**Kick-off: field drone for spraying and spreading**

Our dealers sell to spraying contractors and larger farms. These customers need to treat wet, steep or tall crops where a tractor can't go. We'll build a battery-powered multirotor drone that sprays liquid and, after a change of equipment, spreads seed or fertiliser. Plan for 3,000 a year.

**Work**
- Carry 30 L or 30 kg, with room for 40 L of light seed.
- Spray at least 7 L/min; spread at least 30 kg/min.
- Weigh 36.5 kg with battery and empty tank, and hover full on 10 kW.
- Total thrust at least 1.4 times the full weight.
- Hover full for 5 minutes with a fifth of the charge left.

**Battery**
It must take the pack our dealers already stock: 51.8 V, 29 Ah, 10.2 kg, 208 x 84 x 412 mm. The pack has a keyway in one broad face and a locating pocket in the other. Changing it needs no tools.

**Transport and handling**
- Stow on a trailer bed of 2.2 x 1.4 m, under a 1.2 m cover.
- One person readies it without tools, with no hand force over 100 N.
- Motors must not start unless the machine is fully set up.
- Withstand a landing at twice its full weight, shared by its ground contacts.

**Environment**
Sun, rain, hosing down, crop chemicals, fertiliser dust, and air up to 45 °C.

**Cost and shop**
The works cost should stay under 3,500 dollars without the battery, to leave the dealer a margin. We are moulders and die-casters with an assembly hall. Our deburring trough takes pieces up to 300 mm long; anything longer is brushed by hand. Skilled fitters are few, so units should be built and tested on the bench before they reach the airframe, and any part a dealer replaces should come off with ordinary tools.

# The design

**Thrust first**

Full, the machine should weigh 66.5 kg, or 652 N. The thrust target asks for 913 N in all. A direct-drive outrunner with a 965 mm propeller gives 183 N at its limit. Four give 732 N, only 1.12 times the weight. Four larger rotors would need longer arms, and eight would add two more complete motor pods to the cost. Six give 1,098 N, or 1.68 times, so I take six.

The motor turns at 77 rpm per volt, so it gives 60/(2π x 77) = 0.124 N m per amp. That is 7.4 N m at the controller's 60 A. Loaded hover needs 37 A in the phases, or 4.6 N m, against 5.6 N m rated. No reducer is needed. Two 6902 bearings sit in one bore of the motor base. Lift passes from the bell to the shaft's head, through the circlip, bearings and spacer, to a lip at the top of the bore. The propeller therefore doesn't hang on a glued joint.

**A frame with a hole in the middle**

The load should sit near the middle of the rotors, so that the balance changes little as it empties. A central hub with the tank slung below would need taller legs. I split the hub instead. A nose body and a tail body are joined by two aluminium rails, and the tank drops between them. Its lower storey is 250 mm wide between rails 260 mm apart. The hopper widens above the rails and bolts down onto them. The battery slides down behind the tank and offsets the hopper's forward bulge.

At peak thrust the three front rotors bend the rails. At the front tank bolts, 42 mm from the middle, that is 183 x (465 + 465 + 826) mm = 321 N m, or 161 N m per rail. With the bolt hole taken out, the 40 x 30 x 2 mm section has a modulus of about 2,490 mm³, so it bears 65 MPa. 6061-T6 yields at 240 MPa or more, so it holds; fatigue at the bolt holes is still to be worked out. Webs in the extrusion support the bolts, and the wide room beside them carries the cables between the bodies.

Carbon plates with machined blocks would be light, but they mean many pieces and much fitting. At 3,000 a year and this cost aim, I mould each body in 30% glass-filled nylon. Walls are 4 mm, with ribs and bulkheads leading the arm loads into the long walls. Their strength at full thrust, moist and at 45 °C, must be worked out before release. One slide forms the rail windows. The two bodies need separate moulds because their arms leave at different heights.

**Six arms that fold past each other**

Open, the discs span nearly 2.9 m, and neighbouring discs clear by about 40 mm at the closest. The side arms fold 107° to lie along the body. Front and rear arms then overlap, so I set the rear seats 74 mm higher. The nose and tail arms fold downward. A 34 mm spacer moves the nose hinge forward and shortens its tube; without it the folded pod would reach the ground.

Each arm is a 45 x 1.5 mm carbon tube. On a side arm, peak thrust gives 183 N x 687 mm = 126 N m at the root's mouth. Over 2,157 mm³ that is 58 MPa.

A threaded collar would hold the joint, but it is slow and easy to leave half tight. I use a hinge bolt on one side and an over-centre cam latch on the other. The link pulls 3 kN at 36 mm from the arm's axis, and the hinge answers with as much, so the faces meet under 6 kN. They would tip right open at about 6 kN x 25 mm = 150 N m. Peak thrust on a side arm gives 183 N x 749 mm = 137 N m there. The margin is small, and all depends on the set screws under the cam being adjusted. The lower edge parts at about 6 kN x 10 mm = 60 N m, which is less than the 87 N m of hover at 71 kg. A pawl snaps over each handle, and a detector sees the shut lever. The motors stay off without all six signals.

All six arms share one fork, root, latch, motor mount and motor. That makes 18,000 of each a year, enough for die-casting dies and a metal-injection mould for the lever. Only seats, hinge faces, holes and threads are machined.

**Liquid and granules from one tank**

The tank is rotationally moulded in polyethylene with 3 mm walls: one hollow piece, no welds, and modest tooling. Grooves stiffen its broad lower walls. A moulded mark shows 30 L; the space above is for seed.

Two bought plunger pumps of 4 L/min each feed eight flat-fan nozzles, two below each side arm. Normally closed valves shut them when power is lost. The rear brackets swing up through 104° so that the arms can pass.

For granules, a gate opens two ports of about 30 cm² in all above a vaned disc. Making that gate liquid-tight would mean seals running in fertiliser. I leave it dry: for spraying, the disc comes off, then the spreader's four screws, and a gasketed cap goes on. This costs the user a few minutes and two hex keys.

**Battery, ground and wiring**

The pack stands in a moulded cradle hung from one folded aluminium sheet. A rib enters its keyway, so a reversed pack won't go in, and a knob's tip locks in its pocket. The sheet is too long for the trough, so its edges are brushed by hand. The shorter pump bracket is tumbled.

The legs and skids are bent 22 x 1.5 mm tube, joined by split nylon tees instead of welds, so a dealer can replace one bent tube. Moulded pips stand in cross holes and stop the tubes slipping.

Hover draws 6 x 32 = 192 A. The tail power board feeds three arms and passes current by cables in a rail to the nose board, which feeds the other three. Both bays have foam gaskets and a drain valve. Each speed controller sits in a sealed room under its motor, against a heat pad on the finned casting. Arm cables keep slack at the hinge. Hoses hang outside in rubber clips.

**Building and servicing it**

Bodies and rails go together first, then landing gear, trays and arms. Each pod is wired and run on the bench before it is clamped to its tube. Tank, spreader, covers, blades and battery follow. A pod comes off by four clamp screws, but its supply leads are soldered to the controller, so they must be unsoldered or the harness drawn out with it.

**Check against the brief**

- **Payload:** 30 L or 30 kg is provided for. The tank holds an estimated 46 L, so the 40 L of seed fits.
- **Empty mass, 36.5 kg:** missed. My tally is about 41 kg with spreader, spray cap, wires and hoses. Weight must come out of the castings and mouldings.
- **Hover power, 10 kW:** 192 A x 51.8 V = 9.9 kW at the intended mass. At 71 kg it rises to about 11 kW, so this is missed too.
- **Thrust:** met for seconds only, at 1.58 times even the heavier weight. Over longer spells the battery plug's 250 A holds it to about 1.1 times; 1.4 times needs about 350 A. I must ask the buyer whether seconds are enough, and the pack's maker how long plug and fuse bear that. The arm joints at full thrust are to be tested.
- **Endurance:** met on paper. 0.8 x 29 Ah at 213 A gives 6.5 minutes. To be flown.
- **Spraying:** 8 L/min by the pumps' rating; to be tested.
- **Spreading:** an estimated 40 kg/min; to be tested.
- **Stowed size:** met, at about 1.94 x 1.2 m and 1.05 m high, against 2.2 x 1.4 m and 1.2 m.
- **Readying by hand:** arms, brackets and battery need no tools, though changing between spraying and spreading does. The latches are set for 90 N; to be tested across all six. Two hands share the pack's 100 N; the force on its plug is to be measured.
- **Battery:** met as drawn. It fits with 0.5 mm a side at the cradle's floor and changes by hand. Stocked packs, used ones too, must be measured before the cradle's mould is cut.
- **Start interlock:** met only in part. The six arm latches are sensed, but not the blades or the spray brackets.
- **Landing:** at twice 71 kg each leg takes 350 N. Seen from above, the foot's middle lies 346 mm from the mouth of the leg's socket, so that is 121 N m, or 261 MPa, before crossbar and skid take their share. The tube yields at about 275 MPa, but only 240 MPa is guaranteed, so this isn't shown. Either that share is worked out, or the wall grows to 2 mm, for 210 MPa. Legs, tees and cast sockets are to be tested.
- **Weather and chemicals:** to be tested. So is the heat of the 12 V converters on a 45 °C day.
- **Bench building and service:** the pods are run on the bench; changing one with its soldered leads is to be tested.
- **Cost:** not costed. Moulded bodies, the common arm parts and the one-piece tank serve it, but the sum against 3,500 dollars is due before release.

The arm feeds are a danger too: they have no fuses of their own, so a short in one falls to the battery's fuse.

**What comes next**

The model below lacks these changes so far; all six hold up its release.

1. Extend the meeting faces of fork and root to 35 mm above and below the arm's axis: 6 kN x 35 mm = 210 N m, 1.5 times peak. Shape them so that the lower edge stays shut in hover. Measure each link's pull when its screws are set.
2. Fuse each arm feed at its power board; the rating has to be worked out.
3. Let detectors on the four spray brackets join the start signals, and work out how to sense unopened blades.
4. Put plugs in the arm's leads where they enter the pod.
5. Give disc, spreader and cap fastenings that are worked by hand and can't shake loose.
6. If castings and mouldings can't give up 4.5 kg, plus what these changes add, ask the buyer whether a heavier machine at 11 kW will do.

design.py (build123d, millimetres) builds the pieces and their assembly, and ends with product, the parts list, where each made piece names the folder of its shop programs. Its other words: bodies: what moves as one, the first standing still; joins: how the copies of a body hold; joints: a tree, each at 0 in the pose drawn; flexible: thin and springy; stops: copies that meet at the end of a range; loops: pins that close a linkage; order: each copy with the way it comes from, and how far; show: about six seconds of the product at work; set: formed after fitting; beside: lies by the product; limbs: a latch, tab or flap that bends as part of its piece; carries: the load of its use; yearly: how many are made in a year; spec: the ratings, loads, sizes and flows of such a product; drives: what moves each axis; tools: tool points with their payload; balances: it walks, flies, swims or balances; harnesses: wires and cables with their ends, holds and runs, cut to length. Part 1 of 4:

FILE: design.py
"""Six-rotor agricultural drone, 30 L, with spray gear and granule spreader."""
import math
from functools import cache

from build123d import *


# ---- Rotor pattern and arms
SIDE_ROOT, END_ROOT = (208, 279), 335  # where the arms leave the nose and tail frames
SWEEP = 17  # side arms, from the x axis
SIDE_ARM, END_ARM = 779, 533  # frame wall to rotor axis
NOSE_SPACER = 34  # sets the nose hinge forward, so that its pod swings 20 clear of the ground
NOSE = dict(z=565, turn=0, side_z=35, end_z=35, side_rise=1, end_rise=1)  # underside of the frame; arms' heights in it, and their dihedral
TAIL = dict(z=617, turn=180, side_z=57, end_z=37, side_rise=3.5, end_rise=4.5)
TUBE_D, TUBE_WALL = 45, 1.5
BUNG = (11, TUBE_D - 2 * TUBE_WALL + 1, 8)  # seals the tube and grips the cable
DRAFT, CORE_DRAFT, RIB_DRAFT, LEAD_IN, EDGE_BREAK = 1, 2, 0.6, 0.5, 0.3
WALL_ROUND, ROOT_ROUND = 0.5, 0.25  # inside radii of the mouldings, in walls: between two walls, and at the roots of ribs, lips and bosses

# ---- Nose and tail frames, trays, covers, rails
FRAME_H, FRAME_WALL, FRAME_R = 95, 4, 12
FRAME_BACK, FRAME_BACK_X, FRAME_FLAT = 200, 190, 44  # wall toward the tank, its half width; half width of each arm's seat
HATCH = (196, 100)  # opening in the roof
BAY_Y = 266  # middle of the electronics bay
RAIL_X, RAIL_Z, RAIL_W, RAIL_H, RAIL_WALL, RAIL_END = 150, 622, 40, 30, 2, 306
RAIL_TOP = RAIL_Z + RAIL_H
BOLT_X = 157  # line of the bolts through each rail; the cables pass inboard of it
RAIL_BOLTS, RAIL_PORT_Y, RAIL_PORT_D = (222, 292), 257, 23
RAIL_ROOMS = [(-18, 2.5), (4, 10), (11.5, 18)]  # cable duct, and the rooms beside the two webs that bear the bolts
WELL_D, WELL_BORE, WELL_FLOOR = 17, 11, 4  # screw wells
TRAY_SCREWS = [(s * 110, y) for s in (1, -1) for y in (222, 306)]
COVER_SCREWS = [(s * x, y) for s in (1, -1) for x, y in ((182, 236), (178, 292))]
FRAME_RIB_X, RIB, WEB = 92, 2.4, 5
GUSSET, SIDE_GUSSET, GUSSET_HALF, GUSSET_T = 25, 26.5, 33.2, 4.5
BULKHEAD, BULKHEAD_Z = [(36.5, END_ROOT - GUSSET + 2), (78, FRAME_BACK + 5)], 40  # from the end arm's gusset to the back wall
BULKHEAD_R = 15  # blends the bulkhead's lower edge into the gusset
TIE_KNEE, TIE_TURN, TIE_R = 23, 75, 6  # each side arm's outer gusset turns past the rail's end into the long wall
RAIL_WEB_Z = 70
SPRUE_AT, SPRUE_D = BULKHEAD[0], 4  # the sprue's stub stands on a bulkhead, free under the cover
LOOM_PORT_Z, GROMMET_D = 52, 20
TRAY_H, TRAY_WALL, TRAY_INSET = 15, 2.5, 13
TRAY_PORTS, DRAIN_AT = [(s * 172, 268) for s in (1, -1)], (-47, 226)
GASKET_W, GASKET_T, GASKET_GAP = 4.2, 4, 2.8  # foam between each frame and its tray and cover; the screws' bosses keep the gap
ROOF_SEAL = [5.5, 11, 11, 11, 11, 11, 5.5, 5.5]  # from each wall to the cover's gasket
RAIL_SEAL = [(RAIL_W - 2.4, RAIL_H - 2.4), (RAIL_W + 6.4, RAIL_H + 6.4)]  # shuts each rail's window
COVER_WALL, COVER_SKIRT, COVER_OVERHANG = 2.2, 5, 6
COVER_LEVELS = [(29, [(168, 210), (192, 240), (170, 304), (44, 320)]),  # height over the roof, right half of the outline
                (32, [(92, 212), (106, 240), (92, 306), (36, 317)]),
                (56, [(68, 218), (78, 242), (66, 298), (28, 306)])]
COVER_TOP = COVER_LEVELS[-1][0]
LEAD_PORT, LEAD_PORT_D, DATA_PORT, AERIAL_AT, STUD_HOLE = (18, 268), 38, (160, 250), (54, 234), 12
COVER_RIBS, STATUS_Z = [(60, 84, 108), (22,)], 44  # ribs on the lower and upper outer slope; height of the status lamp between the upper two
GNSS_AT, GNSS_PAD, GNSS_H = [(s * 146, 240) for s in (1, -1)], 32, 260  # two masts, 292 apart, lift the receivers over the load
UP_RADAR_AT, NOSE_AERIAL_AT = (0, 276), (-44, 234)

# ---- Boards
PCB = 1.6
POWER_BOARD, POWER_BOARD_Z = (196, 84), -6
POWER_HOLES = [(x, y) for x in (-92, 0, 92) for y in (-36, 36)]
POWER_STUDS = {"plus": (0, -14), "minus": (0, 20)}
BARRIER, BARRIER_T, BARRIER_TOP = [(-14, 3), (11, 3)], 2.2, 16  # a wall of the tray rises through the board between the studs, and stops their lugs from turning
STUD_PINS, STUD_PIN_D = [(3.5 * i, 3.5 * j) for i in range(-2, 3) for j in range(-2, 3)], 1.45
ARM_SOCKETS = [(68, 27), (-24, -31), (-68, 27)]  # right, end and left arm
SIGNAL_BOARD, SIGNAL_BOARD_Z = (224, 76), FRAME_H + 3
SIGNAL_HOLES = [(x, y) for x in (-106, 106) for y in (-24, 0, 24)]
MODULE, MODULE_X, MODULE_SCREW = (54, 44, 15), (0, 66, -66), 22
MODULE_Y = -12
ESC_R, ESC_HALF, ESC_Z, ESC_THREAD, HEAT_PAD_T, HEAT_PAD_Z = 49, 36, 31, 6.2, 4, 27.7
ESC_HOLES = [(x, y) for x in (-30, 30) for y in (-30, 30)]
PHASE_X, PHASE_PITCH, FEED_X, FEED_PITCH = -41, 8.8, 30, 14
ESC_SIGNAL_AT, ESC_LAMP_AT = (39, -4), (39, 9)
VOLTS, HOVER_AMPS, PHASE_AMPS, PEAK_THRUST = 51.8, 32, 37, 183  # battery; each motor's supply and phase currents at the full take-off mass, and its greatest thrust
BUS, ARM_SIGNALS = ["+12V", "GND", "CANH", "CANL"], ["CANH", "CANL", "GND"]
CAMERA_NETS, VALVE_NETS = ["+12V", "GND", "VIDEO"], ["+12V", "VALVE1", "VALVE2"]
LINK_POWER, LINK_SIGNALS = ["VAUX", "VAUX", "GND", "GND"], ["LOCK1", "LOCK2", "LOCK3", "OPEN1", "OPEN2", "VIDEO"]
LINK_NETS = [*LINK_POWER, *BUS, *LINK_SIGNALS]
TAIL_LINK_NETS = [""] * len(LINK_POWER) + ["T_12V", *BUS[1:], *("T_" + net for net in LINK_SIGNALS)]
FLIGHT_BUS = ["VFLIGHT", *BUS[1:]]
SPRAY_NETS = {"right pump": ["VPUMP1", "GND", "PUMP1"], "left pump": ["VPUMP2", "GND", "PUMP2"], "meter": ["+12V", "GND", "FLOW1", "FLOW2"], "gauge": ["+12V", "GND", "LEVEL"]}
SPREADER_NETS = ["VSPREAD", "GND", "DISC", "SERVO", "GATE"]
POWER_SOCKETS = {"J4": ("Right arm", (46, 33), ARM_SIGNALS), "J5": ("End arm", (-46, -34), ARM_SIGNALS), "J6": ("Left arm", (-46, 33), ARM_SIGNALS),
                 "J7": ("Right lock", (30, 33), ["+12V", "GND", "LOCK1"]), "J8": ("End lock", (-14, 33), ["+12V", "GND", "LOCK2"]), "J9": ("Left lock", (-30, 33), ["+12V", "GND", "LOCK3"]),
                 "J10": ("Left bus", (-76, -34), BUS), "J11": ("Right bus", (78, -34), BUS), "J12": ("Status lamp", (16, -34), BUS),
                 "J13": ("Camera", (-88, 18), CAMERA_NETS), "J14": ("Valves", (88, 18), VALVE_NETS), "J15": ("Link", (48, -34), LINK_NETS)}
SIGNAL_SOCKETS = {"J1": ("Nose link", (71, 20), LINK_NETS), "J2": ("Tail link", (-71, 20), TAIL_LINK_NETS),
                  "J3": ("Spray gear", (-20, 20), sum(SPRAY_NETS.values(), [])), "J4": ("Spreader", (18, 20), SPREADER_NETS),
                  "J5": ("Right GNSS", (56, 32), FLIGHT_BUS), "J6": ("Left GNSS", (-56, 32), FLIGHT_BUS), "J7": ("Upward radar", (-34, 32), BUS)}
POWER_SERIES, SIGNAL_SERIES = {"J4": "XH", "J5": "XH", "J6": "XH", "J14": "XA"}, {"J7": "XH"}  # JST series that keep these plugs out of the PH sockets with as many pins

# ---- Arm hinge: x along the arm from the frame wall, z along the hinge bolt
FLANGE, FLANGE_T, FLANGE_BOLT = 64, 6, 24
FLANGE_HOLES = [(a * FLANGE_BOLT, b * FLANGE_BOLT) for a in (1, -1) for b in (1, -1)]
NECK_D, NECK_BORE, CABLE_WAY = 51, 38, 32
MATE, PIN_Y, PIN_D, EAR_R = 30, 36, 6, 9  # mating face; the hinge bolt lies in it
EAR_IN, EAR_OUT, LUG_IN, PLATE_T, PLATE_D = 12, 18, 4.5, 1.5, 16
LUG_OUT = EAR_IN - PLATE_T
CHEEK_CUTTER, CHEEK_FROM, STOCK = 6, 27.5, 0.6
FOLD = 107
ROOT_PARTING, SOCKET_FROM, ROOT_END, SLEEVE_D, BOND = 34, 37, 92, 52, 0.15
LINK_X, LINK_PITCH, LINK_W, LINK_T, LATCH_PIN = 15, 37, 12, 4, 5
LATCH_IN, LATCH_OUT, CATCH_OUT, CATCH_X, CATCH_TIP = 2.3, 10, 12.7, 42, 43.3
HORN = [(44, 0.3 - CATCH_TIP), (44.3, -41.2), (CATCH_X, -39.2)]  # hooks 2 mm over the shut cam, so that the link can't swing out
CAM_R, CAM_LIFT, CAM_PAST, LEVER_W = 6.8, 2.5, 12, 20  # the cam shuts 12 degrees past its centre
HANDLE_LEN, HANDLE_W, HANDLE_T = 76, 10, 5
ANVILS, ANVIL_D, ANVIL_LEN = [(-PIN_Y, 7.5), (-PIN_Y, -7.5)], 6, 10  # hard set screws under the cam, set for 90 N on the lever and 3 kN in the link
ANVIL_X = LINK_X + LINK_PITCH - CAM_LIFT * math.cos(math.radians(CAM_PAST)) - CAM_R + 0.03
LEVER_OPEN, LINK_OPEN, LEVER_THROAT, LATCH_SEAT = 100, 34, 6.6, LATCH_PIN - 0.02
COLLAR_LEN, COLLAR_WALL, LEVER_REST = 16, 2.2, PIN_Y - HANDLE_T / 2  # the safety catch's collar, on which the shut lever lies
PAWL_ROOT, PAWL_END, PAWL_T, PAWL_GAP, BARB, BARB_LEN, PAWL_BEND = ROOT_END + 5, ROOT_END + 35, 2.6, 0.4, 1.5, 7, 5  # its pawl snaps over the handle
PAWL_EDGES, PAWL_LEAN = (-4.8, 3), 1.6  # from the barb's face; they lean over 3 degrees toward the root, for the mould's shut-off
DETECTOR_X, DETECTOR_D, DETECTOR_LEN, DETECTOR_GAP = ROOT_END + 9, 6.5, 12, 0.5  # in the collar, under the shut lever
ROOT_RIVET_X, ROOT_RIVET_D, ROOT_RIVET_SEAT, ROOT_RIVET_GRIP = 80, 4, 25.35, 4.55  # clocks the tube in its socket
NUT_PLATE, NUT_PLATE_T, NUT_PLATE_BORE = 60, 5, 36

# ---- Motor pod: origin where arm and rotor axes meet
POD_D, POD_FLOOR, POD_TOP, POD_WALL = 110, 26, 54, 2.5
SADDLE_FROM, SADDLE_TO, SADDLE_HALF, SLIT = -88, 52, 26, 1
SADDLE_RIBS, TUBE_END, CLAMP_THREAD = (-62, -38, -16), -10, 11
CLAMP_SCREWS = [(x, s * 29.5) for x in (-74, -30) for s in (1, -1)]
BASE_SCREWS = [(a * 22, b * 43) for a in (1, -1) for b in (1, -1)]
FEED_WINDOW = (30, 36)
POD_GASKET, POD_RIM = (104.2, 110.4, 1), POD_TOP - 0.8  # between the mount's rim and the motor
SLIT_SEAL, SLIT_SEAL_T = [(-18, 22.5), (48.3, 22.5, 2), (48.3, 17.1), (51.5, 17.1), (51.5, 25.7, 5), (-18, 25.7)], 1.5  # shuts the clamp's slit beside the feed window
PHASE_WAY, PHASE_WAY_D, BASE_DECK = (0, -42), 13, 2.5
FIN_PITCH, FINS = 10, 7
CAP_DEPTH, CAP_FOOT, CAP_FOOT_HALF, CAP_LUG = 26, 38, 35, 7
LAMP_D, LAMP_SEAT, LAMP_BORE, LAMP_LEN = 44, 34, 34.2, 22
BEARING = (15, 28, 7)  # 6902 with two rubber seals
BEARING_TOP, TOWER_D, TOWER_TOP, LIP_D = 85, 34, 87, 24
SPACER_LEN = BEARING_TOP - POD_TOP - 2 * BEARING[2]
KEEPER_D, KEEPER_T, KEEPER_PCD = 52, 1.5, 42
STATOR_D, STATOR_H, STATOR_Z, STATOR_BORE, SLOTS = 100, 18, 67, 60, 36
RING_D, RING_H, AIR_GAP, POLES = 108, 20, 0.5, 42
RING_TOP = STATOR_Z + (STATOR_H + RING_H) / 2
BELL_D, BELL_Z, BELL_TOP, BELL_SEAT = 112, 63, 96, 101
SHAFT_END, SHAFT_HEAD, SHAFT_TOP, SHAFT_BORE, SHAFT_BORE_END = 51, 20, 109, 8, 106  # the bore is blind, and keeps rain out
BEARING_SEAT, SHAFT_D, BELL_BORE, SPACER_D = BEARING[1] - 0.02, BEARING[0] - 0.02, BEARING[0] - 0.06, BEARING[1] - 0.2  # N7; f5, slid in with retaining compound; a press fit
STATOR_SEAT, RING_SEAT = STATOR_BORE - 0.1, RING_D + 0.1  # bonded
CLIP_GROOVE, CLIP_SLOT = 14.3, 1.1  # DIN 471, 15 x 1

# ---- Propeller
PROP_D, PROP_PITCH, PIVOT, PIVOT_D = 965, 508, 36, 10
ROOT_T, ROOT_W, ROOT_LEN, CLAMP_T, CLAMP_W, CLAMP_HOLE = 9, 36, 42, 3, 22, 6.4
BUSH_LEN = 13  # each screw clamps a steel bush between bell and clamp
FLUTE_W, FLUTE_WEB, FLUTE_R, FLUTE_END = 2.6, 3.6, 11.5, 31  # flutes along the pull core the eye from both faces
CUSHION, CUSHION_GAP = (PIVOT_D + 0.4, 16, 2.5), 2.05  # presses the blade up against its washer for friction
WASHER_T = BUSH_LEN - ROOT_T - CUSHION_GAP
BLADE_TIP, STEEPEST, CONING, LAND = PROP_D / 2 - PIVOT, 21, 20, 0.9
BLADE_ROWS = [(18, 14, -14, 5.8), (ROOT_LEN, 21, -25, 6), (60, 23, -31, 5.9), (82, 25, -38, 5.6), (115, 28, -45, 5), (165, 28, -44, 4.3), (230, 25, -39, 3.8),
              (300, 21, -32, 3.3), (370, 16, -25, 2.7), (420, 10, -20, 2.2), (BLADE_TIP, 1, -15, 1.6)]  # from the pivot: leading edge, trailing edge, thickness
BLADE_SWING = 128.8

# ---- Spray brackets
STEM_FROM_ROTOR, STEM_D, STEM_WALL, STEM_DROP = 186, 20, 1.5, 205
YOKE_SOCKET, YOKE_FLOOR, YOKE_DROP, YOKE_EYE, YOKE_EYE_D, YOKE_WALL = 40, 16, 28, 11, 20, 3
FRONT_SPAN, REAR_SPAN, REAR_YOKE_TURN = 115, 156, 20
NOZZLE_THREAD, NOZZLE_LEN, TEE_Z = 10, 50, 28
STEM_SWING, PEG_D, PEG_H, PEG_SHANK = 104, 8, 2, 5  # the brackets swing up so that the arms can fold past each other
HOSE_D, HOSE_DROP, CLIP_W, CLIPS = 8, 36, 8, (170, 405)  # all four hoses lie in their clips
REAR_CLIP_ROLL = 65  # keeps the rear hoses clear of the folded front arms

# ---- Landing gear
LEG_D, LEG_WALL, BEND_R, BAR_D = 22, 1.5, 66, 20
SKID_X, SKID_Z, SKID_END, SKID_LOW, SKID_HIGH, SKID_LIFT, SKID_LEAN = 346, 25, 478, 272, 160, 88, 23
FOOT_D, FOOT_LEN = 50, 100
LEG_FOOT, LEG_ANKLE, LEG_KNEE, LEG_TOP = (SKID_X, 335, SKID_Z), (321, 335, 97), (216, 142, 362), (146, 142, RAIL_Z)
BAR_Z = 257
SOCKET_D, SOCKET_LEN, SOCKET_FLOOR, SOCKET_T, SOCKET_BOLT, LEG_BOLT = 30, 52, 6, 5, 24, 32
SOCKET_BORE = LEG_D + 0.2
TEE_WALL, TEE_BOSS, TEE_HEAD, TEE_PILOT, TEE_BRANCH = 3, 9.5, 5, 13, LEG_D - 0.02
PIP_HOLE, PIP_H, PIP_AT = 5, 2, 20  # pips in each tee lock into cross holes in its tubes
SKID_TEE_ROWS = (7, 26)
RADAR, RADAR_X, RADAR_SCREW, RADAR_BACK = (62, 62, 22), 192, 17, 14

# ---- Tank: height, half width, rear face, front face, corner chamfer
TANK_ROWS = [(280, 74, -68, 74, 16), (332, 125, -72, 90, 18), (RAIL_TOP + 20, 125, -72, 90, 18)]
HOPPER_ROWS = [(RAIL_TOP + 1, 176, -82, 102, 22), (770, 196, -86, 190, 26), (938, 192, -84, 192, 26), (994, 158, -65, 155, 22)]
MOUTH = (148, -55, 145, 16)
FILLER = (-128, 128, -40, 130, 22)  # opening under the lid
TANK_WALL, TANK_R, TANK_EDGE, TANK_TOP, CROWN = 3, 14, 6, 1043, 2.5
OUTLET_D, OUTLET_BORE, OUTLET_Z = 110, 104, 273.5
PANEL = (296, 112, 866, 12)  # recess in the rear face: width, height, middle, depth
DIMPLES, DIMPLE_Z = [(-110, 16), (0, 36), (110, 16)], 1012  # in the neck's rear face: x, length
GROOVES, GROOVE = (396, 452, 508, 606), (190, 30, 10)  # stiffen the front and rear wall of the lower storey: heights; length, width, depth
FULL_Z = 847  # the 30 L mark in the front face
TANK_BOLT_Y = 42
STRAINER_Z, GAUGE_Z, BULKHEAD_D = 350, 560, 16
LID_WALL, LID_SKIRT, LID_GAP, SEAL_T, SEAL_FREE = 2.5, 12, 1.5, 3, 4.5
LID_Z, SEAL_EDGES = TANK_TOP + SEAL_T, (7, 11.5)
LID_HINGE_X, LID_PIVOT, LID_OPEN, RIVET_X, HINGE_T = 64, (-66, 1034), 100, 12, 1.5
HINGE_LOW, HINGE_IN = 1020, -40
LID_CATCHES, CATCH_Z, CATCH_T, CATCH_TAB, CATCH_BEND = (105, -105), 1014, LID_WALL, 26, 5.5
CATCH_ROWS = [(-LID_SKIRT, 9, 0), (CATCH_Z - LID_Z - 7, 7.5, 0.3), (CATCH_Z - LID_Z - 11, 7.2, 3)]  # height, half width, flare; the edges lean over 3 degrees for the mould's shut-off
CATCH_Y = MOUTH[2] + LID_GAP
VENT_AT = (0, 45)

# ---- Spreader
DECK_Z, DECK_T, CONE_TOP_D, CONE_D, CONE_Z, GUARD_D = 269.5, 3, 150, 186, 184, 222
SPREADER_BOLTS = [(a * 47, b * 47) for a in (1, -1) for b in (1, -1)]  # for spraying, the spray cap takes the spreader's place on these
PORT_IN, PORT_OUT, PORT_ANGLE = 18, 50, 80  # two ports, 30 cm2 in all, pass 40 kg of fertiliser a minute
GATE_R, GATE_T, GATE_ANGLE, GATE_OPEN, GATE_Z = 54, 3, 90, 86, DECK_Z - DECK_T - 0.5
OUTLET_GASKET = (OUTLET_D - 10, OUTLET_D + 10, 6)
SERVO_AT, SERVO_Z, SERVO_EARS = (0, 50), 239.5, [(x, y) for x in (-34.85, 14.65) for y in (5, -5)]  # standard servo, holes 49.5 x 10
HORN_Z, CRANK, GATE_LINK_W, GATE_LINK_T, GATE_PIN = SERVO_Z + 17, 22, 9, 1.5, (4, 2)  # horn, link and gate make a parallelogram
DISC_MOTOR, JOURNAL_D, JOURNAL_Z, HOOD_WALL = (70, 42), 13, 258, 2
STIRRER, STIRRER_Z, STIRRER_SEAT = (76, 14, 2), 277, 6  # on the disc motor's upper shaft
SPIDER_T, SPIDER_PCD, SPIDER_LEGS, MOTOR_PCD = 2, 206, (60, 120, 240, 300), 50  # the legs lie clear of both ports
SPREADER_PORT_Z, SPREADER_SOCKET_H, SOLDER_CUPS = 204, 6, 15
DISC_D, DISC_Z, DISC_T, VANES, HUB_D, HUB_Z, DISC_SHAFT_Z = 240, 163, 3, 6, 36, 141, 164

# ---- Battery and pumps
BATTERY, BATTERY_Y, BATTERY_Z = (208, 84, 412), -LEG_TOP[1], 366
CRADLE_H, CRADLE_WALL, KNOB_Z, CRADLE_WINDOW = 160, 3, 50, (160, 36, 100)
CRADLE_Z = BATTERY_Z - CRADLE_WALL
HANGER_X, HANGER_T, HANGER_W, HANGER_SCREWS, HANGER_SCREW_Z = 118, 2, 70, (-22, 22), 505
BRACE_Y, BRACE_TOP, BRACE_BAR = 49, RAIL_TOP - 6, 14  # the trussed panel between cradle and tank that holds the battery sideways
KNOB_POCKET, KEY_H, KEY_DEPTH = 6, 100, 5  # the knob's tip stands in a pocket of the battery, and a rib in its groove
BRACKET_Y, BRACKET_T, BRACKET_HALF, BRACKET_FLANGE, BRACKET_Z, BRACKET_TOP = 187, 2, 72, 13.5, 392, 652
BRACKET_SCREWS = [(z, s * 56) for z in (12, 78) for s in (1, -1)]  # in the nose frame's back wall
PUMP_X, PUMP_Z, PUMP_SCREWS, METER_Z, METER_SCREW = 36, 422, [(-20, 30), (20, 30)], 522, 16

CUT, COMMON = Mode.SUBTRACT, Mode.INTERSECT
O = [(0, 0)]
ALONG_Y = Plane((0, 0, 0), x_dir=(0, 0, 1), z_dir=(0, 1, 0))  # sketches on it are (z, x)


# ======== Sketches and features
def polar(r, angle, about=(0, 0)):
    return about[0] + r * math.cos(math.radians(angle)), about[1] + r * math.sin(math.radians(angle))


def ring_of(count, d, first=0):
    return [polar(d / 2, first + 360 * k / count) for k in range(count)]


def tan(angle):
    return math.tan(math.radians(angle))


def outline(points, r=0):
    """A polygon with round corners; a point's third number is its own radius."""
    if sum(a[0] * b[1] - a[1] * b[0] for a, b in zip(points, points[1:] + points[:1])) < 0:
        points = points[::-1]
    with BuildSketch() as flat:
        Polygon(*[p[:2] for p in points], align=None)
        for p in points:
            if radius := p[2] if len(p) > 2 else r:
                fillet(flat.vertices().sort_by_distance((*p[:2], 0))[0], radius)
    return flat.face()


def corners(x0, x1, y0, y1):
    return [(x0, y0), (x1, y0), (x1, y1), (x0, y1)]


def rect(x0, x1, y0, y1, r=0):
    return outline(corners(x0, x1, y0, y1), r)


def centred(w, h, r=0, at=(0, 0)):
    return rect(at[0] - w / 2, at[0] + w / 2, at[1] - h / 2, at[1] + h / 2, r)


def slot(a, b, width):
    with BuildSketch() as flat:
        SlotCenterPoint(((a[0] + b[0]) / 2, (a[1] + b[1]) / 2), b, width)
    return flat.face()


def sector(inner, outer, middle, angle, r):
    with BuildSketch() as flat:
        Polygon((0, 0), polar(2 * outer, middle - angle / 2), polar(2 * outer, middle + angle / 2), align=None)
        Circle(outer, mode=COMMON)
        Circle(inner, mode=CUT)
        fillet(flat.vertices(), r)
    return flat.face()


def both_sides(half):
    return half + [(-x, y) for x, y in half[::-1]]


def inset(points, by):
    """The counter-clockwise polygon with its sides moved inward, all alike or each by its own amount."""
    lines = []
    for k, (a, b) in enumerate(zip(points, points[1:] + points[:1])):
        nx, ny = (b[1] - a[1]) / math.dist(a, b), (a[0] - b[0]) / math.dist(a, b)
        lines.append((nx, ny, nx * a[0] + ny * a[1] - (by[k] if isinstance(by, list) else by)))
    return [((c * e - b * f) / (a * e - b * d), (a * f - c * d) / (a * e - b * d)) for (a, b, c), (d, e, f) in zip(lines[-1:] + lines, lines)]


def pad(face, z0, z1, draft=0, mode=Mode.ADD, on=Plane.XY):
    """Extrudes the sketch from z0 to z1; with draft it narrows toward z1."""
    block = extrude(face, abs(z1 - z0), dir=(0, 0, 1), taper=draft, mode=Mode.PRIVATE)
    add(on.location * Pos(0, 0, z0) * (block if z1 > z0 else block.mirror(Plane.XY)), mode=mode)


def pocket(face, z0, z1, draft=0, on=Plane.XY):
    pad(face, z0, z1, draft, CUT, on)


def bosses(spots, d, z0, z1, draft=0, mode=Mode.ADD, on=Plane.XY):
    """Round bosses from z0 to z1; with draft they narrow toward z1."""
    high, start = abs(z1 - z0), Plane((0, 0, z0), x_dir=(1, 0, 0), z_dir=(0, 0, z1 - z0))
    one = Solid.make_cone(d / 2, d / 2 - high * tan(draft), high, start) if draft else Solid.make_cylinder(d / 2, high, start)
    add([on.location * Pos(*spot) * one for spot in spots], mode=mode)


def holes(spots, d, z0, z1, draft=0, on=Plane.XY):
    bosses(spots, d, z0, z1, draft, CUT, on)


def turned(profile, mode=Mode.ADD, at=Location()):
    """Revolves the (radius, z) profile about z."""
    add(at * revolve(Plane.XZ * outline(profile), Axis.Z, mode=Mode.PRIVATE), mode=mode)


def stack(levels, mode=Mode.ADD, on=Plane.XY):
    """A faceted loft through (height, sketch) levels."""
    loft([on.offset(z) * face for z, face in levels], ruled=True, mode=mode)


def sharp_edges(piece, side):
    """The edges at which the piece, as built so far, has a sharp outside (side 1) or inside (side -1) corner."""
    def sharp(edge, faces):
        a, b = (face.normal_at(edge @ 0.5) for face in faces)
        return a.get_angle(b) > 20 and side * a.cross(b).dot(edge % 0.5) > 0

    beside = {}
    for face in piece.faces():
        for edge in face.edges():
            beside.setdefault(edge, []).append(face)
    return ShapeList(edge for edge, faces in beside.items() if len(faces) == 2 and sharp(edge, faces))


def inside_corners(piece):
    return sharp_edges(piece, -1)


def sleeve(bore, d, length):
    with BuildPart() as part:
        with BuildSketch():
            Circle(d / 2)
            Circle(bore / 2, mode=CUT)
        extrude(amount=length)
    return part.part


def bent_tube(points):
    with BuildPart() as tube:
        with BuildLine() as path:
            FilletPolyline(*points, radius=BEND_R)
        with BuildSketch(Plane(points[0], z_dir=Vector(points[1]) - Vector(points[0]))):
            Circle(LEG_D / 2)
            Circle(LEG_D / 2 - LEG_WALL, mode=CUT)
        sweep(path=path.wire())
    return tube.part


# ======== Centre frame
FRAME_PLAN = both_sides([(FRAME_BACK_X, FRAME_BACK), polar(FRAME_FLAT, SWEEP - 90, SIDE_ROOT), polar(FRAME_FLAT, SWEEP + 90, SIDE_ROOT), (FRAME_FLAT, END_ROOT)])


def frame_plan(end, z, by=0):
    """The frame's outline at height z. Each arm's seat leans by that arm's dihedral, the walls beside the end arm's seat with it, the other walls by the draft."""
    side, tip = end["side_rise"], end["end_rise"]
    return outline(inset(FRAME_PLAN, [by + z * tan(lean) for lean in (DRAFT, side, tip, tip, tip, side, DRAFT, DRAFT)]), FRAME_R - by)


def arm_seats(end):
    """Right, end and left seat on a frame: x along the arm, z up."""
    side = [Pos(s * SIDE_ROOT[0], SIDE_ROOT[1]) * Rot(Z=90 - s * (90 - SWEEP)) * Rot(Y=-end["side_rise"]) * Pos(0, 0, end["side_z"]) for s in (1, -1)]
    return [side[0], Pos(0, END_ROOT) * Rot(Z=90) * Rot(Y=-end["end_rise"]) * Pos(0, 0, end["end_z"]), side[1]]


HINGE_ROLLS = (180, -90, 0)  # the side arms fold along the body, the end arms downward
SEAT_HOLES = [(O, CABLE_WAY), (FLANGE_HOLES, 5.5)]


def rail_webs(tail):
    """The webs that tie the rail's bolts to both long walls: over the rail in the tail, beside it in the nose. Each is x, from y, to y, lower edge."""
    if tail:
        low = RAIL_TOP - TAIL["z"] + 1
        return [(BOLT_X, FRAME_BACK, RAIL_BOLTS[0], low), (BOLT_X, *RAIL_BOLTS, RAIL_WEB_Z), (BOLT_X, RAIL_BOLTS[1], END_ROOT, low)]
    inner, outer, low = RAIL_X - RAIL_W / 2 - 3.5, RAIL_X + RAIL_W / 2 + 3.5, RAIL_Z - NOSE["z"]
    return [(inner, FRAME_BACK, RAIL_PORT_Y - 22, low), (inner, RAIL_PORT_Y + 22, END_ROOT, low), (outer, FRAME_BACK, RAIL_END + 3, RAIL_WEB_Z)]


def bulkhead_plan(side):
    """Starts square to the end arm's seat, as its gusset, and runs on into the back wall."""
    knee, back = (Vector(side * x, y) for x, y in BULKHEAD)
    with BuildSketch() as plan:
        with BuildLine() as path:
            FilletPolyline((knee.X, END_ROOT), knee, back + (back - knee).normalized() * WEB, radius=8)
        SlotArc(path.wire(), GUSSET_T)
    return plan.face()


def gusset_plans(side):
    """The gussets beside a side arm's seat; the outer one closes a box with the frame's corner."""
    seat, knee = Pos(side * SIDE_ROOT[0], SIDE_ROOT[1]) * Rot(Z=side * SWEEP), (-TIE_KNEE, GUSSET_HALF)
    with BuildSketch() as outer:
        with BuildLine() as path:
            FilletPolyline([(side * x, y) for x, y in ((0, GUSSET_HALF), knee, polar(GUSSET, 180 - TIE_TURN, knee))], radius=TIE_R)
        SlotArc(path.wire(), GUSSET_T)
    return seat * outer.face(), seat * centred(2 * SIDE_GUSSET, GUSSET_T, at=(0, -GUSSET_HALF))


def behind_gusset(edge):
    """In the narrow nook between a side arm's outer gusset and the frame's corner, which the tail's leaning walls close to a wedge."""
    spot = (Vector(abs(edge.center().X), edge.center().Y) - Vector(SIDE_ROOT)).rotate(Axis.Z, -SWEEP)
    return spot.X > -SIDE_GUSSET and spot.Y > GUSSET_HALF + 1


@cache
def frame_moulding(tail):
    end, roof = TAIL if tail else NOSE, FRAME_H - FRAME_WALL
    rail_top = RAIL_TOP - end["z"]
    wells = ([(s * BOLT_X, y) for s in (1, -1) for y in RAIL_BOLTS], rail_top, 5.5), (TRAY_SCREWS, 0, 4.5)
    arch = [(0, 0), (END_ROOT - GUSSET, 0), (END_ROOT - GUSSET - BULKHEAD_Z * tan(DRAFT), BULKHEAD_Z, BULKHEAD_R), (0, BULKHEAD_Z)]
    with BuildPart() as frame:
        stack([(z, frame_plan(end, z)) for z in (0, FRAME_H)])
        fillet(frame.edges().group_by(Axis.Z)[-1], 3)
        with BuildPart(mode=CUT) as room:
            stack([(z, frame_plan(end, z, FRAME_WALL)) for z in (-1, roof)])
            fillet(room.edges().group_by(Axis.Z)[-1], WALL_ROUND * FRAME_WALL)
            pad(centred(*HATCH, 10, (0, BAY_Y)), FRAME_H, roof, DRAFT)
            half = WEB / 2 if tail else FRAME_WALL * 0.4
            for s in (1, -1):
                for near, far in ((FRAME_BACK, BAY_Y - HATCH[1] / 2 - 1), (BAY_Y + HATCH[1] / 2 + 1, END_ROOT + 5)):  # ribs down both long walls
                    pocket(rect(s * FRAME_RIB_X - RIB / 2, s * FRAME_RIB_X + RIB / 2, near, far), roof, 22, RIB_DRAFT)
                for plan in gusset_plans(s):  # they lead each side arm's moment into the roof and the long wall
                    pocket(plan, roof, 2, RIB_DRAFT)
                for x, near, far, low in rail_webs(tail):
                    pocket(rect(s * x - half, s * x + half, near, far), roof, low, RIB_DRAFT)
                with BuildPart(mode=CUT):  # the bulkhead carries the end arm's moment to both long walls
                    for z, draft in ((2, RIB_DRAFT), (FRAME_H - 1, DRAFT)):
                        pad(bulkhead_plan(s), roof, z, draft)
                    pocket(outline(arch), 0, s * FRAME_RIB_X, on=Plane.YZ)
        for spots, floor, _ in wells:
            bosses(spots, WELL_D, floor, roof + 1, -RIB_DRAFT)
        roots = lambda edge: edge.center().Z < roof + 0.1 and (edge.length > 2 * WEB or edge.center().Z > roof - FRAME_WALL)
        fillet(inside_corners(frame).filter_by(roots).filter_by(lambda edge: not (tail and behind_gusset(edge))), ROOT_ROUND * FRAME_WALL)
        for spots, floor, d in wells:
            holes(spots, WELL_BORE, floor + WELL_FLOOR, FRAME_H + 1, -RIB_DRAFT)
            holes(spots, d, floor, floor + WELL_FLOOR, -DRAFT)
        bosses([SPRUE_AT], SPRUE_D, FRAME_H - 1, SIGNAL_BOARD_Z, DRAFT)
        posts = [] if tail else [(x, BAY_Y + y) for x, y in SIGNAL_HOLES]
        bosses(COVER_SCREWS + posts, 7.5, roof, roof - 8, DRAFT)
        holes(COVER_SCREWS, 2.9, FRAME_H, roof - 6, RIB_DRAFT)
        if posts:
            bosses(posts, 7, FRAME_H, SIGNAL_BOARD_Z, DRAFT)
            holes(posts, 2.4, SIGNAL_BOARD_Z, SIGNAL_BOARD_Z - 9.5, RIB_DRAFT)
            bosses(BRACKET_SCREWS, 9.5, FRAME_BACK + 2, BRACKET_Y, DRAFT, on=ALONG_Y)
            holes(BRACKET_SCREWS, 3.5, BRACKET_Y, FRAME_BACK, RIB_DRAFT, ALONG_Y)
            holes([(LOOM_PORT_Z, 0)], GROMMET_D + 0.2, FRAME_BACK - 1, FRAME_BACK + 8, DRAFT, ALONG_Y)
        for s in (1, -1):
            front, back = (Vector(s * x, y) for x, y in BULKHEAD)
            if posts:
                bosses([tuple(front + (back - front) * share)[:2] for share in (0.14, 0.7)], 4, FRAME_H - 1, SIGNAL_BOARD_Z, DRAFT)  # props under the signal board's sockets
            pocket(centred(RAIL_H + 0.7, RAIL_W + 0.7, 1, (rail_top - RAIL_H / 2, s * RAIL_X)), FRAME_BACK - 1, FRAME_BACK + 8, DRAFT, ALONG_Y)
    return frame.part


def make_frame(tail):
    with BuildPart() as frame:
        add(frame_moulding(tail))
        for seat, roll in zip(arm_seats(TAIL if tail else NOSE), HINGE_ROLLS):
            for spots, d in SEAT_HOLES:
                holes(spots, d, 1, -FRAME_WALL - 1, on=Plane(seat * Rot(X=roll) * Plane.YZ.location))
    return frame.part


def make_nose_frame():
    return make_frame(False)


def make_tail_frame():
    return make_frame(True)


CAMERA_AT, CAMERA_SCREW, VALVE_AT, VALVE_SCREW = (-124, 280), 14, (122, 262), 16  # under each tray


def make_belly_tray():
    floor, posts = TRAY_WALL - TRAY_H, [(x, BAY_Y + y) for x, y in POWER_HOLES]
    plan = lambda by: outline(inset(FRAME_PLAN, by), FRAME_R)
    with BuildPart() as tray:
        stack([(-TRAY_H, plan(TRAY_INSET)), (-GASKET_GAP - TRAY_WALL, plan(3))])
        pad(plan(0), -GASKET_GAP, -GASKET_GAP - TRAY_WALL, DRAFT)
        with BuildPart(mode=CUT) as room:
            stack([(floor, plan(TRAY_INSET + 1.2)), (-GASKET_GAP, plan(GASKET_W))])
            fillet(room.edges().group_by(Axis.Z)[0], WALL_ROUND * TRAY_WALL)
            for x in (-70, -24, 24, 70):  # ribs
                pocket(centred(1.6, 80, at=(x, BAY_Y)), floor, floor + 3, DRAFT)
            pocket(centred(140, 1.6, at=(0, BAY_Y - 1)), floor, floor + 3, DRAFT)
        bosses(TRAY_SCREWS, 9.5, floor - 1, 0, DRAFT)
        bosses(posts, 7, floor, POWER_BOARD_Z, DRAFT)
        pad(slot(*((x, BAY_Y + y) for x, y in BARRIER), BARRIER_T), floor, BARRIER_TOP, RIB_DRAFT)
        fillet(inside_corners(tray).group_by(Axis.Z)[0], ROOT_ROUND * TRAY_WALL)
        holes(TRAY_SCREWS, 3.5, 0, floor, RIB_DRAFT)
        holes(posts, 2.4, POWER_BOARD_Z, floor - 0.6, RIB_DRAFT)
        holes(TRAY_PORTS, GROMMET_D, -TRAY_H, floor)
        holes([DRAIN_AT], STUD_HOLE, -TRAY_H, floor)
        holes([(x + s * pitch, y) for (x, y), pitch in ((CAMERA_AT, CAMERA_SCREW), (VALVE_AT, VALVE_SCREW)) for s in (1, -1)], 3.4, -TRAY_H, floor)
        holes([CAMERA_AT, VALVE_AT], 13, -TRAY_H, floor)
    return tray.part


def gasket_edges(by):
    """Outer and inner edge of a gasket that runs so far inside each of the frame's walls."""
    return [[(*p, FRAME_R - more) for p in inset(FRAME_PLAN, [b + more for b in by])] for more in (0, GASKET_W)]


TRAY_GASKET, COVER_GASKET = gasket_edges([0] * len(FRAME_PLAN)), gasket_edges(ROOF_SEAL)
RAIL_GASKET = [[(x, y, RAIL_WALL / 2) for x, y in corners(-w / 2, w / 2, -h / 2, h / 2)] for w, h in RAIL_SEAL[::-1]]


def gasket(outer, inner):
    with BuildPart() as ring:
        pad(outline(outer), 0, GASKET_T)
        pocket(outline(inner), 0, GASKET_T)
    return ring.part


def make_tray_gasket():
    return gasket(*TRAY_GASKET)


def make_cover_gasket():
    return gasket(*COVER_GASKET)


def make_rail_seal():
    return gasket(*RAIL_GASKET)


def cover(ports, pads=()):
    rim = inset(FRAME_PLAN, -COVER_OVERHANG)
    skin = [(3, outline(inset(rim, 1), 16))] + [(z, outline(both_sides(half), 12)) for z, half in COVER_LEVELS]
    lip = lambda by: outline(inset(FRAME_PLAN, [b + GASKET_W / 2 + by for b in ROOF_SEAL]), FRAME_R - GASKET_W / 2 - by)
    with BuildPart() as shell:
        stack([(-COVER_SKIRT, outline(rim, 16))] + skin)
        fillet(inside_corners(shell), WALL_ROUND * COVER_WALL)
        for ribs, (foot, low), (head, high) in zip(COVER_RIBS, skin[::2], skin[1::2]):
            with BuildPart():  # each rib grows out of the foot of its slope
                for x in ribs:
                    for s in (1, -1):
                        pad(centred(3.4, 50, at=(s * x, END_ROOT - 15)), foot, head - 3, DRAFT)
                stack([(foot, Pos(0, -0.2) * low), (head, Pos(0, 2.2) * high)], COMMON)
        if pads:
            bosses(pads, 36, COVER_LEVELS[0][0] - 1, GNSS_PAD, CORE_DRAFT)
        with BuildPart(mode=CUT) as room:
            stack([(-COVER_SKIRT - 1, outline(inset(rim, COVER_WALL), 14)), (2, outline(inset(rim, COVER_WALL + 1), 14))]
                  + [(z - COVER_WALL, outline(inset(both_sides(half), 1.4), 10.5)) for z, half in COVER_LEVELS])
            fillet(room.edges().group_by(Axis.Z)[-1] + room.edges().filter_by_position(Axis.Z, 1, 3), WALL_ROUND * COVER_WALL)
            with BuildPart(mode=CUT):  # the lip that presses the gasket
                stack([(GASKET_GAP, lip(-0.7)), (GNSS_PAD, lip(-1))])
                stack([(GASKET_GAP, lip(0.7)), (GNSS_PAD, lip(1))], CUT)
            fillet(room.edges(Select.NEW), ROOT_ROUND * COVER_WALL)
            if pads:
                bosses(pads, 31, 20, GNSS_PAD - COVER_WALL, CORE_DRAFT)
            for x, y in pads:  # ribs under each mast
                for side in (-17, 17):
                    pocket(centred(1.6, 106, at=(x + side, y + 20.6)), GNSS_PAD, 16, RIB_DRAFT)
            holes(COVER_SCREWS, 12.5, 0, COVER_TOP, -DRAFT)
        holes(COVER_SCREWS, 8, COVER_WALL, COVER_TOP, -DRAFT)
        holes(COVER_SCREWS, 3.9, 0, COVER_WALL)
        for spot, d in ports:
            holes([spot], d, COVER_TOP + 1, 20)
    return shell.part


STATUS_FOOT, STATUS_HEAD = (Vector(0, half[-1][1], z) for z, half in COVER_LEVELS[1:])
STATUS_FACE = Plane(STATUS_FOOT + (STATUS_HEAD - STATUS_FOOT) * ((STATUS_Z - STATUS_FOOT.Z) / (COVER_TOP - STATUS_FOOT.Z)), x_dir=(1, 0, 0), z_dir=(STATUS_HEAD - STATUS_FOOT).cross(Vector(1, 0, 0)))


@cache
def tail_cover_moulding():
    return cover([(LEAD_PORT, LEAD_PORT_D), (DATA_PORT, STUD_HOLE), (AERIAL_AT, STUD_HOLE + 0.4)])


def make_tail_cover():
    with BuildPart() as shell:
        add(tail_cover_moulding())
        holes(O, STUD_HOLE + 0.5, 1, -4, on=STATUS_FACE)
    return shell.part


def make_nose_cover():
    return cover([(spot, STUD_HOLE + 0.4) for spot in GNSS_AT + [UP_RADAR_AT, NOSE_AERIAL_AT]], GNSS_AT)


RAIL_HOLES = [s * y for s in (1, -1) for y in (*RAIL_BOLTS, LEG_TOP[1] - SOCKET_BOLT, LEG_TOP[1] + SOCKET_BOLT, TANK_BOLT_Y)]


def make_rail():
    with BuildPart() as rail:
        with BuildSketch(Plane.XZ):
            RectangleRounded(RAIL_W, RAIL_H, RAIL_WALL)
            add([rect(*room, RAIL_WALL - RAIL_H / 2, RAIL_H / 2 - RAIL_WALL) for room in RAIL_ROOMS], mode=CUT)
        extrude(amount=RAIL_END, both=True)
        holes([(BOLT_X - RAIL_X, y) for y in RAIL_HOLES], 5.5, RAIL_H, -RAIL_H)
        holes([(s * RAIL_PORT_Y, 0) for s in (1, -1)], RAIL_PORT_D, -RAIL_W, 0, on=Plane.YZ)
    return rail.part


# ======== Arm hinge and latch
def ears(profile, inner, outer, parting):
    """A pair of cast ears with that outline, drafted both ways from the parting."""
    with BuildPart() as pair:
        for s in (1, -1):
            for reach in (-20, 36):
                pad(rect(-60, 60, s * inner, s * outer), parting, parting + reach, DRAFT, on=Plane.YZ)
        pad(outline(profile), -FLANGE, FLANGE, mode=COMMON)
    return pair.part


def cheek_cuts(faces):
    """The cutter's ways along the ears' running faces: (z of the face, side on which the cutter stands)."""
    return [((CHEEK_FROM, s * (z + side * CHEEK_CUTTER / 2)), (PIN_Y + 20, s * (z + side * CHEEK_CUTTER / 2))) for z, side in faces for s in (1, -1)]


FORK_CHEEKS, ROOT_CHEEKS = cheek_cuts([(EAR_IN, -1), (EAR_OUT, 1)]), cheek_cuts([(LUG_OUT, 1)])


@cache
def fork_casting():
    half, reach = FLANGE / 2, PIN_Y + EAR_R
    edge = [(half, -half), (half, -21, 2), (reach + 2, -21, 2), (reach + 2, 21, 2), (half, 21, 2), (half, half), (-half, half), (-half, 12.5, 2), (-reach - 4, 12.5, 2), (-reach - 4, -12.5, 2), (-half, -12.5, 2), (-half, -half)]
    with BuildPart() as fork:
        pad(outline(edge, 7), 0, FLANGE_T, CORE_DRAFT, on=Plane.YZ)
        bosses(O, NECK_D, FLANGE_T, MATE, DRAFT, on=Plane.YZ)
        add(ears([(FLANGE_T, 12), (MATE - 0.5, 12), (MATE - 0.5, PIN_Y - EAR_R - 0.3), (MATE + EAR_R, PIN_Y - EAR_R, 8.8), (MATE + EAR_R, reach, 8.8), (FLANGE_T, reach + 0.8)],
                 EAR_IN - 0.9, EAR_OUT + 0.9, FLANGE_T))
        pad(rect(PIN_Y - 5, PIN_Y + 0.2, -EAR_IN, EAR_IN), FLANGE_T, MATE - EAR_R - 1, DRAFT, on=Plane.YZ)  # stops the folded arm
        add(ears([(FLANGE_T, -20), (LINK_X + 7, -20), (LINK_X + 7, -PIN_Y - 7, 6.5), (FLANGE_T, -PIN_Y - 7.5)], LATCH_IN, LATCH_OUT, FLANGE_T))
        edge = polar(LINK_W / 2, -90 - LINK_OPEN, (LINK_X, -PIN_Y))
        pad(rect(-reach - 3, 2.15 - reach, -LATCH_OUT + 1, LATCH_OUT - 1), FLANGE_T, edge[0] + (edge[1] + reach - 2) / tan(LINK_OPEN), DRAFT, on=Plane.YZ)  # stops the open link
        holes(O, NECK_BORE, MATE, 0, -CORE_DRAFT, Plane.YZ)
        holes(FLANGE_HOLES, 5.5, 0, FLANGE_T, -3, Plane.YZ)
    return fork.part


def make_hinge_fork():
    with BuildPart() as fork:
        add(fork_casting())
        for a, b in FORK_CHEEKS:
            pocket(slot(a, b, CHEEK_CUTTER), MATE - EAR_R, ROOT_END, on=Plane.YZ)
        holes([(MATE, PIN_Y)], PIN_D, -FLANGE, FLANGE)
        holes([(LINK_X, -PIN_Y)], LATCH_SEAT, -FLANGE, FLANGE)
    return fork.part


@cache
def root_casting():
    heel = (ROOT_PARTING, PIN_Y + (ROOT_PARTING - MATE) * tan(180 - FOLD))
    flank = polar(EAR_R + 0.4, 180 - FOLD, (MATE, PIN_Y))
    r, spigot, way = SLEEVE_D / 2, NECK_BORE / 2, CABLE_WAY / 2
    with BuildPart() as root:
        turned([(0, MATE - 3), (spigot - 1.2, MATE - 3), (spigot - 0.2, MATE), (r - 0.2, MATE), (r, ROOT_PARTING), (r - 0.9, ROOT_END), (0, ROOT_END)], at=Rot(Y=90))
        add(ears([(ROOT_PARTING, 20), (MATE + 0.5, 20.2), (MATE + 0.5, PIN_Y - EAR_R - 0.2), (MATE - EAR_R, PIN_Y - EAR_R + 0.2, 8.6), (MATE - EAR_R, PIN_Y + EAR_R - 0.4, 8.6), flank, heel,
                  (ROOT_PARTING + 5, heel[1] - 1), (ROOT_PARTING + 34, 20)], LUG_IN, LUG_OUT + STOCK, ROOT_PARTING))
        add(ears([(MATE + 0.5, -20), (MATE + 0.5, 0.2 - CATCH_TIP), (ROOT_PARTING - 1.5, -CATCH_TIP), (ROOT_PARTING + 2, -CATCH_TIP), *HORN,
                  (CATCH_X, -30.5), (CATCH_X + 10.5, -20)], LATCH_IN, CATCH_OUT, ROOT_PARTING))
        for x in (MATE + 0.5, CATCH_X):  # the web stops the link in line with the set screws
            pad(rect(LINK_W / 2 - PIN_Y, 2 - r, -LATCH_IN - 1, LATCH_IN + 1), ROOT_PARTING, x, DRAFT, on=Plane.YZ)
        for x in (MATE, CATCH_X + 6):
            holes(ANVILS, 4.2, ROOT_PARTING, x, -CORE_DRAFT, Plane.YZ)
            holes([(-r - 1.5, z) for _, z in ANVILS], 3, ROOT_PARTING, x, -CORE_DRAFT, Plane.YZ)
        turned([(0, MATE - 3), (way + 0.4, MATE - 3), (way, ROOT_PARTING), (way + 0.3, SOCKET_FROM + STOCK), (TUBE_D / 2 - 1.6, SOCKET_FROM + STOCK), (TUBE_D / 2 - 0.3, ROOT_END), (0, ROOT_END)], CUT, Rot(Y=90))
    return root.part


def make_arm_root():
    r = (TUBE_D + BOND) / 2
    with BuildPart() as root:
        add(root_casting())
        turned([(0, SOCKET_FROM), (r, SOCKET_FROM), (r, ROOT_END - LEAD_IN), (r + LEAD_IN, ROOT_END), (0, ROOT_END)], CUT, Rot(Y=90))
        for a, b in ROOT_CHEEKS:
            pocket(slot(a, b, CHEEK_CUTTER), 0, MATE + EAR_R, on=Plane.YZ)
        holes([(MATE, PIN_Y)], PIN_D, -FLANGE, FLANGE)
        holes(ANVILS, ANVIL_D, MATE, CATCH_X, on=Plane.YZ)
        holes([(0, ROOT_RIVET_X)], ROOT_RIVET_D + 0.1, 0, -SLEEVE_D, on=ALONG_Y)
    return root.part

@cache
def lever_moulding():
    with BuildSketch() as side:
        with Locations(polar(CAM_LIFT, 180 + CAM_PAST)):
            Circle(CAM_R)
        add(outline([(0, -3), (14, -3, 20), (24, -HANDLE_T / 2, 20), (HANDLE_LEN, -HANDLE_T / 2, 1), (HANDLE_LEN, HANDLE_T / 2, 1), (24, HANDLE_T / 2, 20), (14, 3, 20), (0, 3)]))
        fillet(side.vertices().filter_by_position(Axis.X, 2, 7).filter_by(lambda v: abs(v.Y) > 2), 2)
    with BuildPart() as lever:
        for s in (1, -1):
            pad(side.face(), 0, s * LEVER_W / 2, 0.3)
            holes(O, LATCH_PIN - 0.5, 0, s * LEVER_W / 2, -0.5)
            pocket(outline([(10, s * LEVER_W), (10, s * LEVER_W / 2), (22, s * HANDLE_W / 2, 10), (90, s * HANDLE_W / 2), (90, s * LEVER_W)]), -20, 20, on=Plane.XZ)
        pocket(centred(40, 2 * LATCH_IN + 0.5), -12, LEVER_THROAT, DRAFT, Plane.YZ)
    return lever.part


def make_latch_lever():
    with BuildPart() as lever:
        add(lever_moulding())
        holes(O, LATCH_SEAT, -LEVER_W, LEVER_W)
    return lever.part


def make_latch_link():
    with BuildPart() as link:
        pad(slot((0, 0), (LINK_PITCH, 0), LINK_W), 0, LINK_T)
        holes([(0, 0), (LINK_PITCH, 0)], LATCH_PIN + 0.1, 0, LINK_T)
    return link.part


PAWL_SIDE, PAWL_OVER = HANDLE_W / 2 + PAWL_GAP, -PIN_Y - HANDLE_T / 2 - PAWL_GAP


def barb():
    """The pawl's head; its ramp is lead-in and thumb tab."""
    tip, back = HANDLE_W / 2 - BARB, PAWL_SIDE + PAWL_T
    return Pos(PAWL_OVER, 0) * outline([(0, tip), (-1, tip), (-8, back, 0.5), (-7, back + 1.8, 0.5), (PAWL_EDGES[0], back), (PAWL_EDGES[1], back), (PAWL_EDGES[1], PAWL_SIDE), (0, PAWL_SIDE)])


@cache
def catch_moulding():
    """Sketched across the arm, in the hinge's y and z."""
    back, foot, end = PAWL_SIDE + PAWL_T, -TUBE_D / 2, ROOT_END + COLLAR_LEN
    with BuildPart() as catch:
        bosses(O, TUBE_D + 2 * COLLAR_WALL + 0.6, ROOT_END, end, DRAFT, on=Plane.YZ)
        pad(rect(-LEVER_REST, foot, -4.4, 4.4, 1), ROOT_END, end, RIB_DRAFT, on=Plane.YZ)
        pocket(rect(2.2 - LEVER_REST, foot - 2.6, -2.2, 2.2), end, ROOT_END, RIB_DRAFT, Plane.YZ)
        pad(rect(PAWL_OVER - 2.8, foot + 2, PAWL_SIDE + 0.4, back + 1.6), ROOT_END, PAWL_ROOT, RIB_DRAFT, on=Plane.YZ)
        stack([(x, Pos(PAWL_OVER + lean, draft) * rect(*PAWL_EDGES, PAWL_SIDE, back)) for x, lean, draft in ((ROOT_END, PAWL_LEAN, 0.3), (PAWL_END - BARB_LEN, 0, 0))], on=Plane.YZ)
        pad(barb(), PAWL_END - BARB_LEN, PAWL_END, RIB_DRAFT, on=Plane.YZ)
        holes(O, TUBE_D + BOND, end, ROOT_END, -RIB_DRAFT, Plane.YZ)
    return catch.part


def make_safety_catch():
    with BuildPart() as catch:
        add(catch_moulding())
        holes([(0, DETECTOR_X)], DETECTOR_D + 0.1, 0, -PIN_Y, on=ALONG_Y)
    return catch.part


def make_hinge_spacer():
    with BuildPart() as spacer:
        with BuildSketch() as section:
            Circle(SLEEVE_D / 2)
            add([slot((x, y), (x / 2, y / 2), 12) for x, y in FLANGE_HOLES])
            fillet(section.vertices().filter_by(lambda v: math.hypot(v.X, v.Y) < SLEEVE_D / 2 + 1 and abs(v.Y) > 1), 4)
            Circle(SLEEVE_D / 2 - 4, mode=CUT)
        extrude(amount=NOSE_SPACER)
        holes(FLANGE_HOLES, 5.5, 0, NOSE_SPACER)
    return spacer.part


def make_friction_plate():
    return sleeve(PIN_D + 0.3, PLATE_D, PLATE_T)


NUT_PLATE_EDGE = [(x, y, 6) for x, y in corners(-NUT_PLATE / 2, NUT_PLATE / 2, -NUT_PLATE / 2, NUT_PLATE / 2)]


def make_nut_plate():
    with BuildPart() as plate:
        pad(outline(NUT_PLATE_EDGE), 0, NUT_PLATE_T)
        holes(O, NUT_PLATE_BORE, 0, NUT_PLATE_T)
        holes(FLANGE_HOLES, 5, 0, NUT_PLATE_T)
    return plate.part


# ======== Motor pod
HEAT_PAD = corners(-34, 12, -25, 25)


def saddle_bays():
    """The hollows between the ribs on which the arm tube lies."""
    stations = (SADDLE_FROM + 1.5, *SADDLE_RIBS, SADDLE_TO - 1.5)
    return [rect(a + 1.5, b - 1.5, -TUBE_D / 2 - 1, TUBE_D / 2 + 1, 3) for a, b in zip(stations, stations[1:])]


def saddle_seats():
    holes(O, TUBE_D, SADDLE_FROM - 1, TUBE_END, on=Plane.YZ)
    holes(O, LAMP_BORE, SADDLE_TO - 6, SADDLE_TO + 1, on=Plane.YZ)


@cache
def mount_casting():
    floor, fins = POD_FLOOR + POD_WALL, (FINS - 1) * FIN_PITCH / 2
    with BuildPart() as mount:
        bosses(O, POD_D, POD_FLOOR, POD_RIM, DRAFT)
        pad(rect(SADDLE_FROM - 1, 0, -fins - 4.5, fins + 4.5, 4), POD_FLOOR, floor, CORE_DRAFT)
        pad(rect(0, SADDLE_TO + 1, -SADDLE_HALF - 1, SADDLE_HALF + 1, 5), POD_FLOOR, floor, CORE_DRAFT)
        for k in range(FINS):  # cooling fins
            pad(rect(SADDLE_FROM + 1, -36, k * FIN_PITCH - fins - 1.3, k * FIN_PITCH - fins + 1.3, 1), floor, POD_TOP - 1, 1.2)
        with BuildPart(mode=CUT):
            bosses(O, POD_D - 4.6, POD_TOP, floor, 1.5)
            for x, y in BASE_SCREWS:
                pocket(slot((x, y), (1.2 * x, 1.2 * y), 10), floor, POD_TOP, 1.5)
            holes(ESC_HOLES, 7, floor, ESC_Z, 3)
        bosses(BASE_SCREWS, 7.5, POD_RIM, POD_TOP, 3)  # the motor stands on these, metal to metal
        pad(rect(SADDLE_FROM, SADDLE_TO, -SADDLE_HALF, SADDLE_HALF, 5), POD_FLOOR, SLIT / 2, DRAFT)
        for x, y in CLAMP_SCREWS:
            pad(slot((x, y), (x, y / 2), 9), POD_FLOOR, SLIT / 2, DRAFT)
        for bay in saddle_bays():
            pocket(bay, 0, POD_FLOOR, 1.5)
        bosses([(SADDLE_RIBS[1], 0)], 7, POD_FLOOR, TUBE_D / 2 - 1, CORE_DRAFT)
        saddle_seats()
        pip((SADDLE_RIBS[1], 0), TUBE_D)  # stands in a hole of the tube, and sets the rotor's axis upright
        pocket(outline(inset(HEAT_PAD, -0.3), 3), floor, HEAT_PAD_Z, 5)
        pocket(centred(*FEED_WINDOW, 6, (FEED_X, 0)), floor, POD_FLOOR, 3)
        holes(BASE_SCREWS, 4.4, POD_FLOOR, POD_TOP, -DRAFT)
        holes(CLAMP_SCREWS, 3.1, SLIT / 2, 9.5, 1.5)  # cored leads for the drill
    return mount.part


def make_motor_mount():
    with BuildPart() as mount:
        add(mount_casting())
        holes(CLAMP_SCREWS, 4, SLIT / 2, SLIT / 2 + CLAMP_THREAD)
        holes(CLAMP_SCREWS, 3.3, SLIT / 2, SLIT / 2 + CLAMP_THREAD + 3)
        holes(ESC_HOLES, 3, ESC_Z, ESC_Z - ESC_THREAD)
        holes(ESC_HOLES, 2.5, ESC_Z, ESC_Z - ESC_THREAD - 1.3)
    return mount.part


def make_clamp_cap():
    with BuildPart() as cap:
        pad(rect(SADDLE_FROM, SADDLE_TO - 0.4, -SADDLE_HALF, SADDLE_HALF, 5), -SLIT / 2, -CAP_DEPTH, 1.5)
        fillet(cap.edges().group_by(Axis.Z)[0], 3)
        pad(centred(2 * CAP_FOOT_HALF, 2 * SADDLE_HALF - 8, 5), -CAP_DEPTH, -CAP_FOOT, CORE_DRAFT)  # the foot that guards the motor
        for x in (-22, 0, 22):
            pocket(centred(19, 2 * SADDLE_HALF - 13, 3, (x, 0)), -CAP_FOOT, -CAP_DEPTH, 2.5)
        for x, y in CLAMP_SCREWS:
            pad(centred(11, 20, 3.5, (x, y - math.copysign(5, y))), -SLIT / 2, -CAP_LUG, CORE_DRAFT)
        for bay in saddle_bays():
            pocket(bay, 0, 2.2 - CAP_DEPTH, 1.5)
        saddle_seats()
        holes(CLAMP_SCREWS, 4.5, -SLIT / 2, -CAP_LUG, -CORE_DRAFT)
    return cap.part


KEEPER_SCREWS = ring_of(3, KEEPER_PCD, 30)
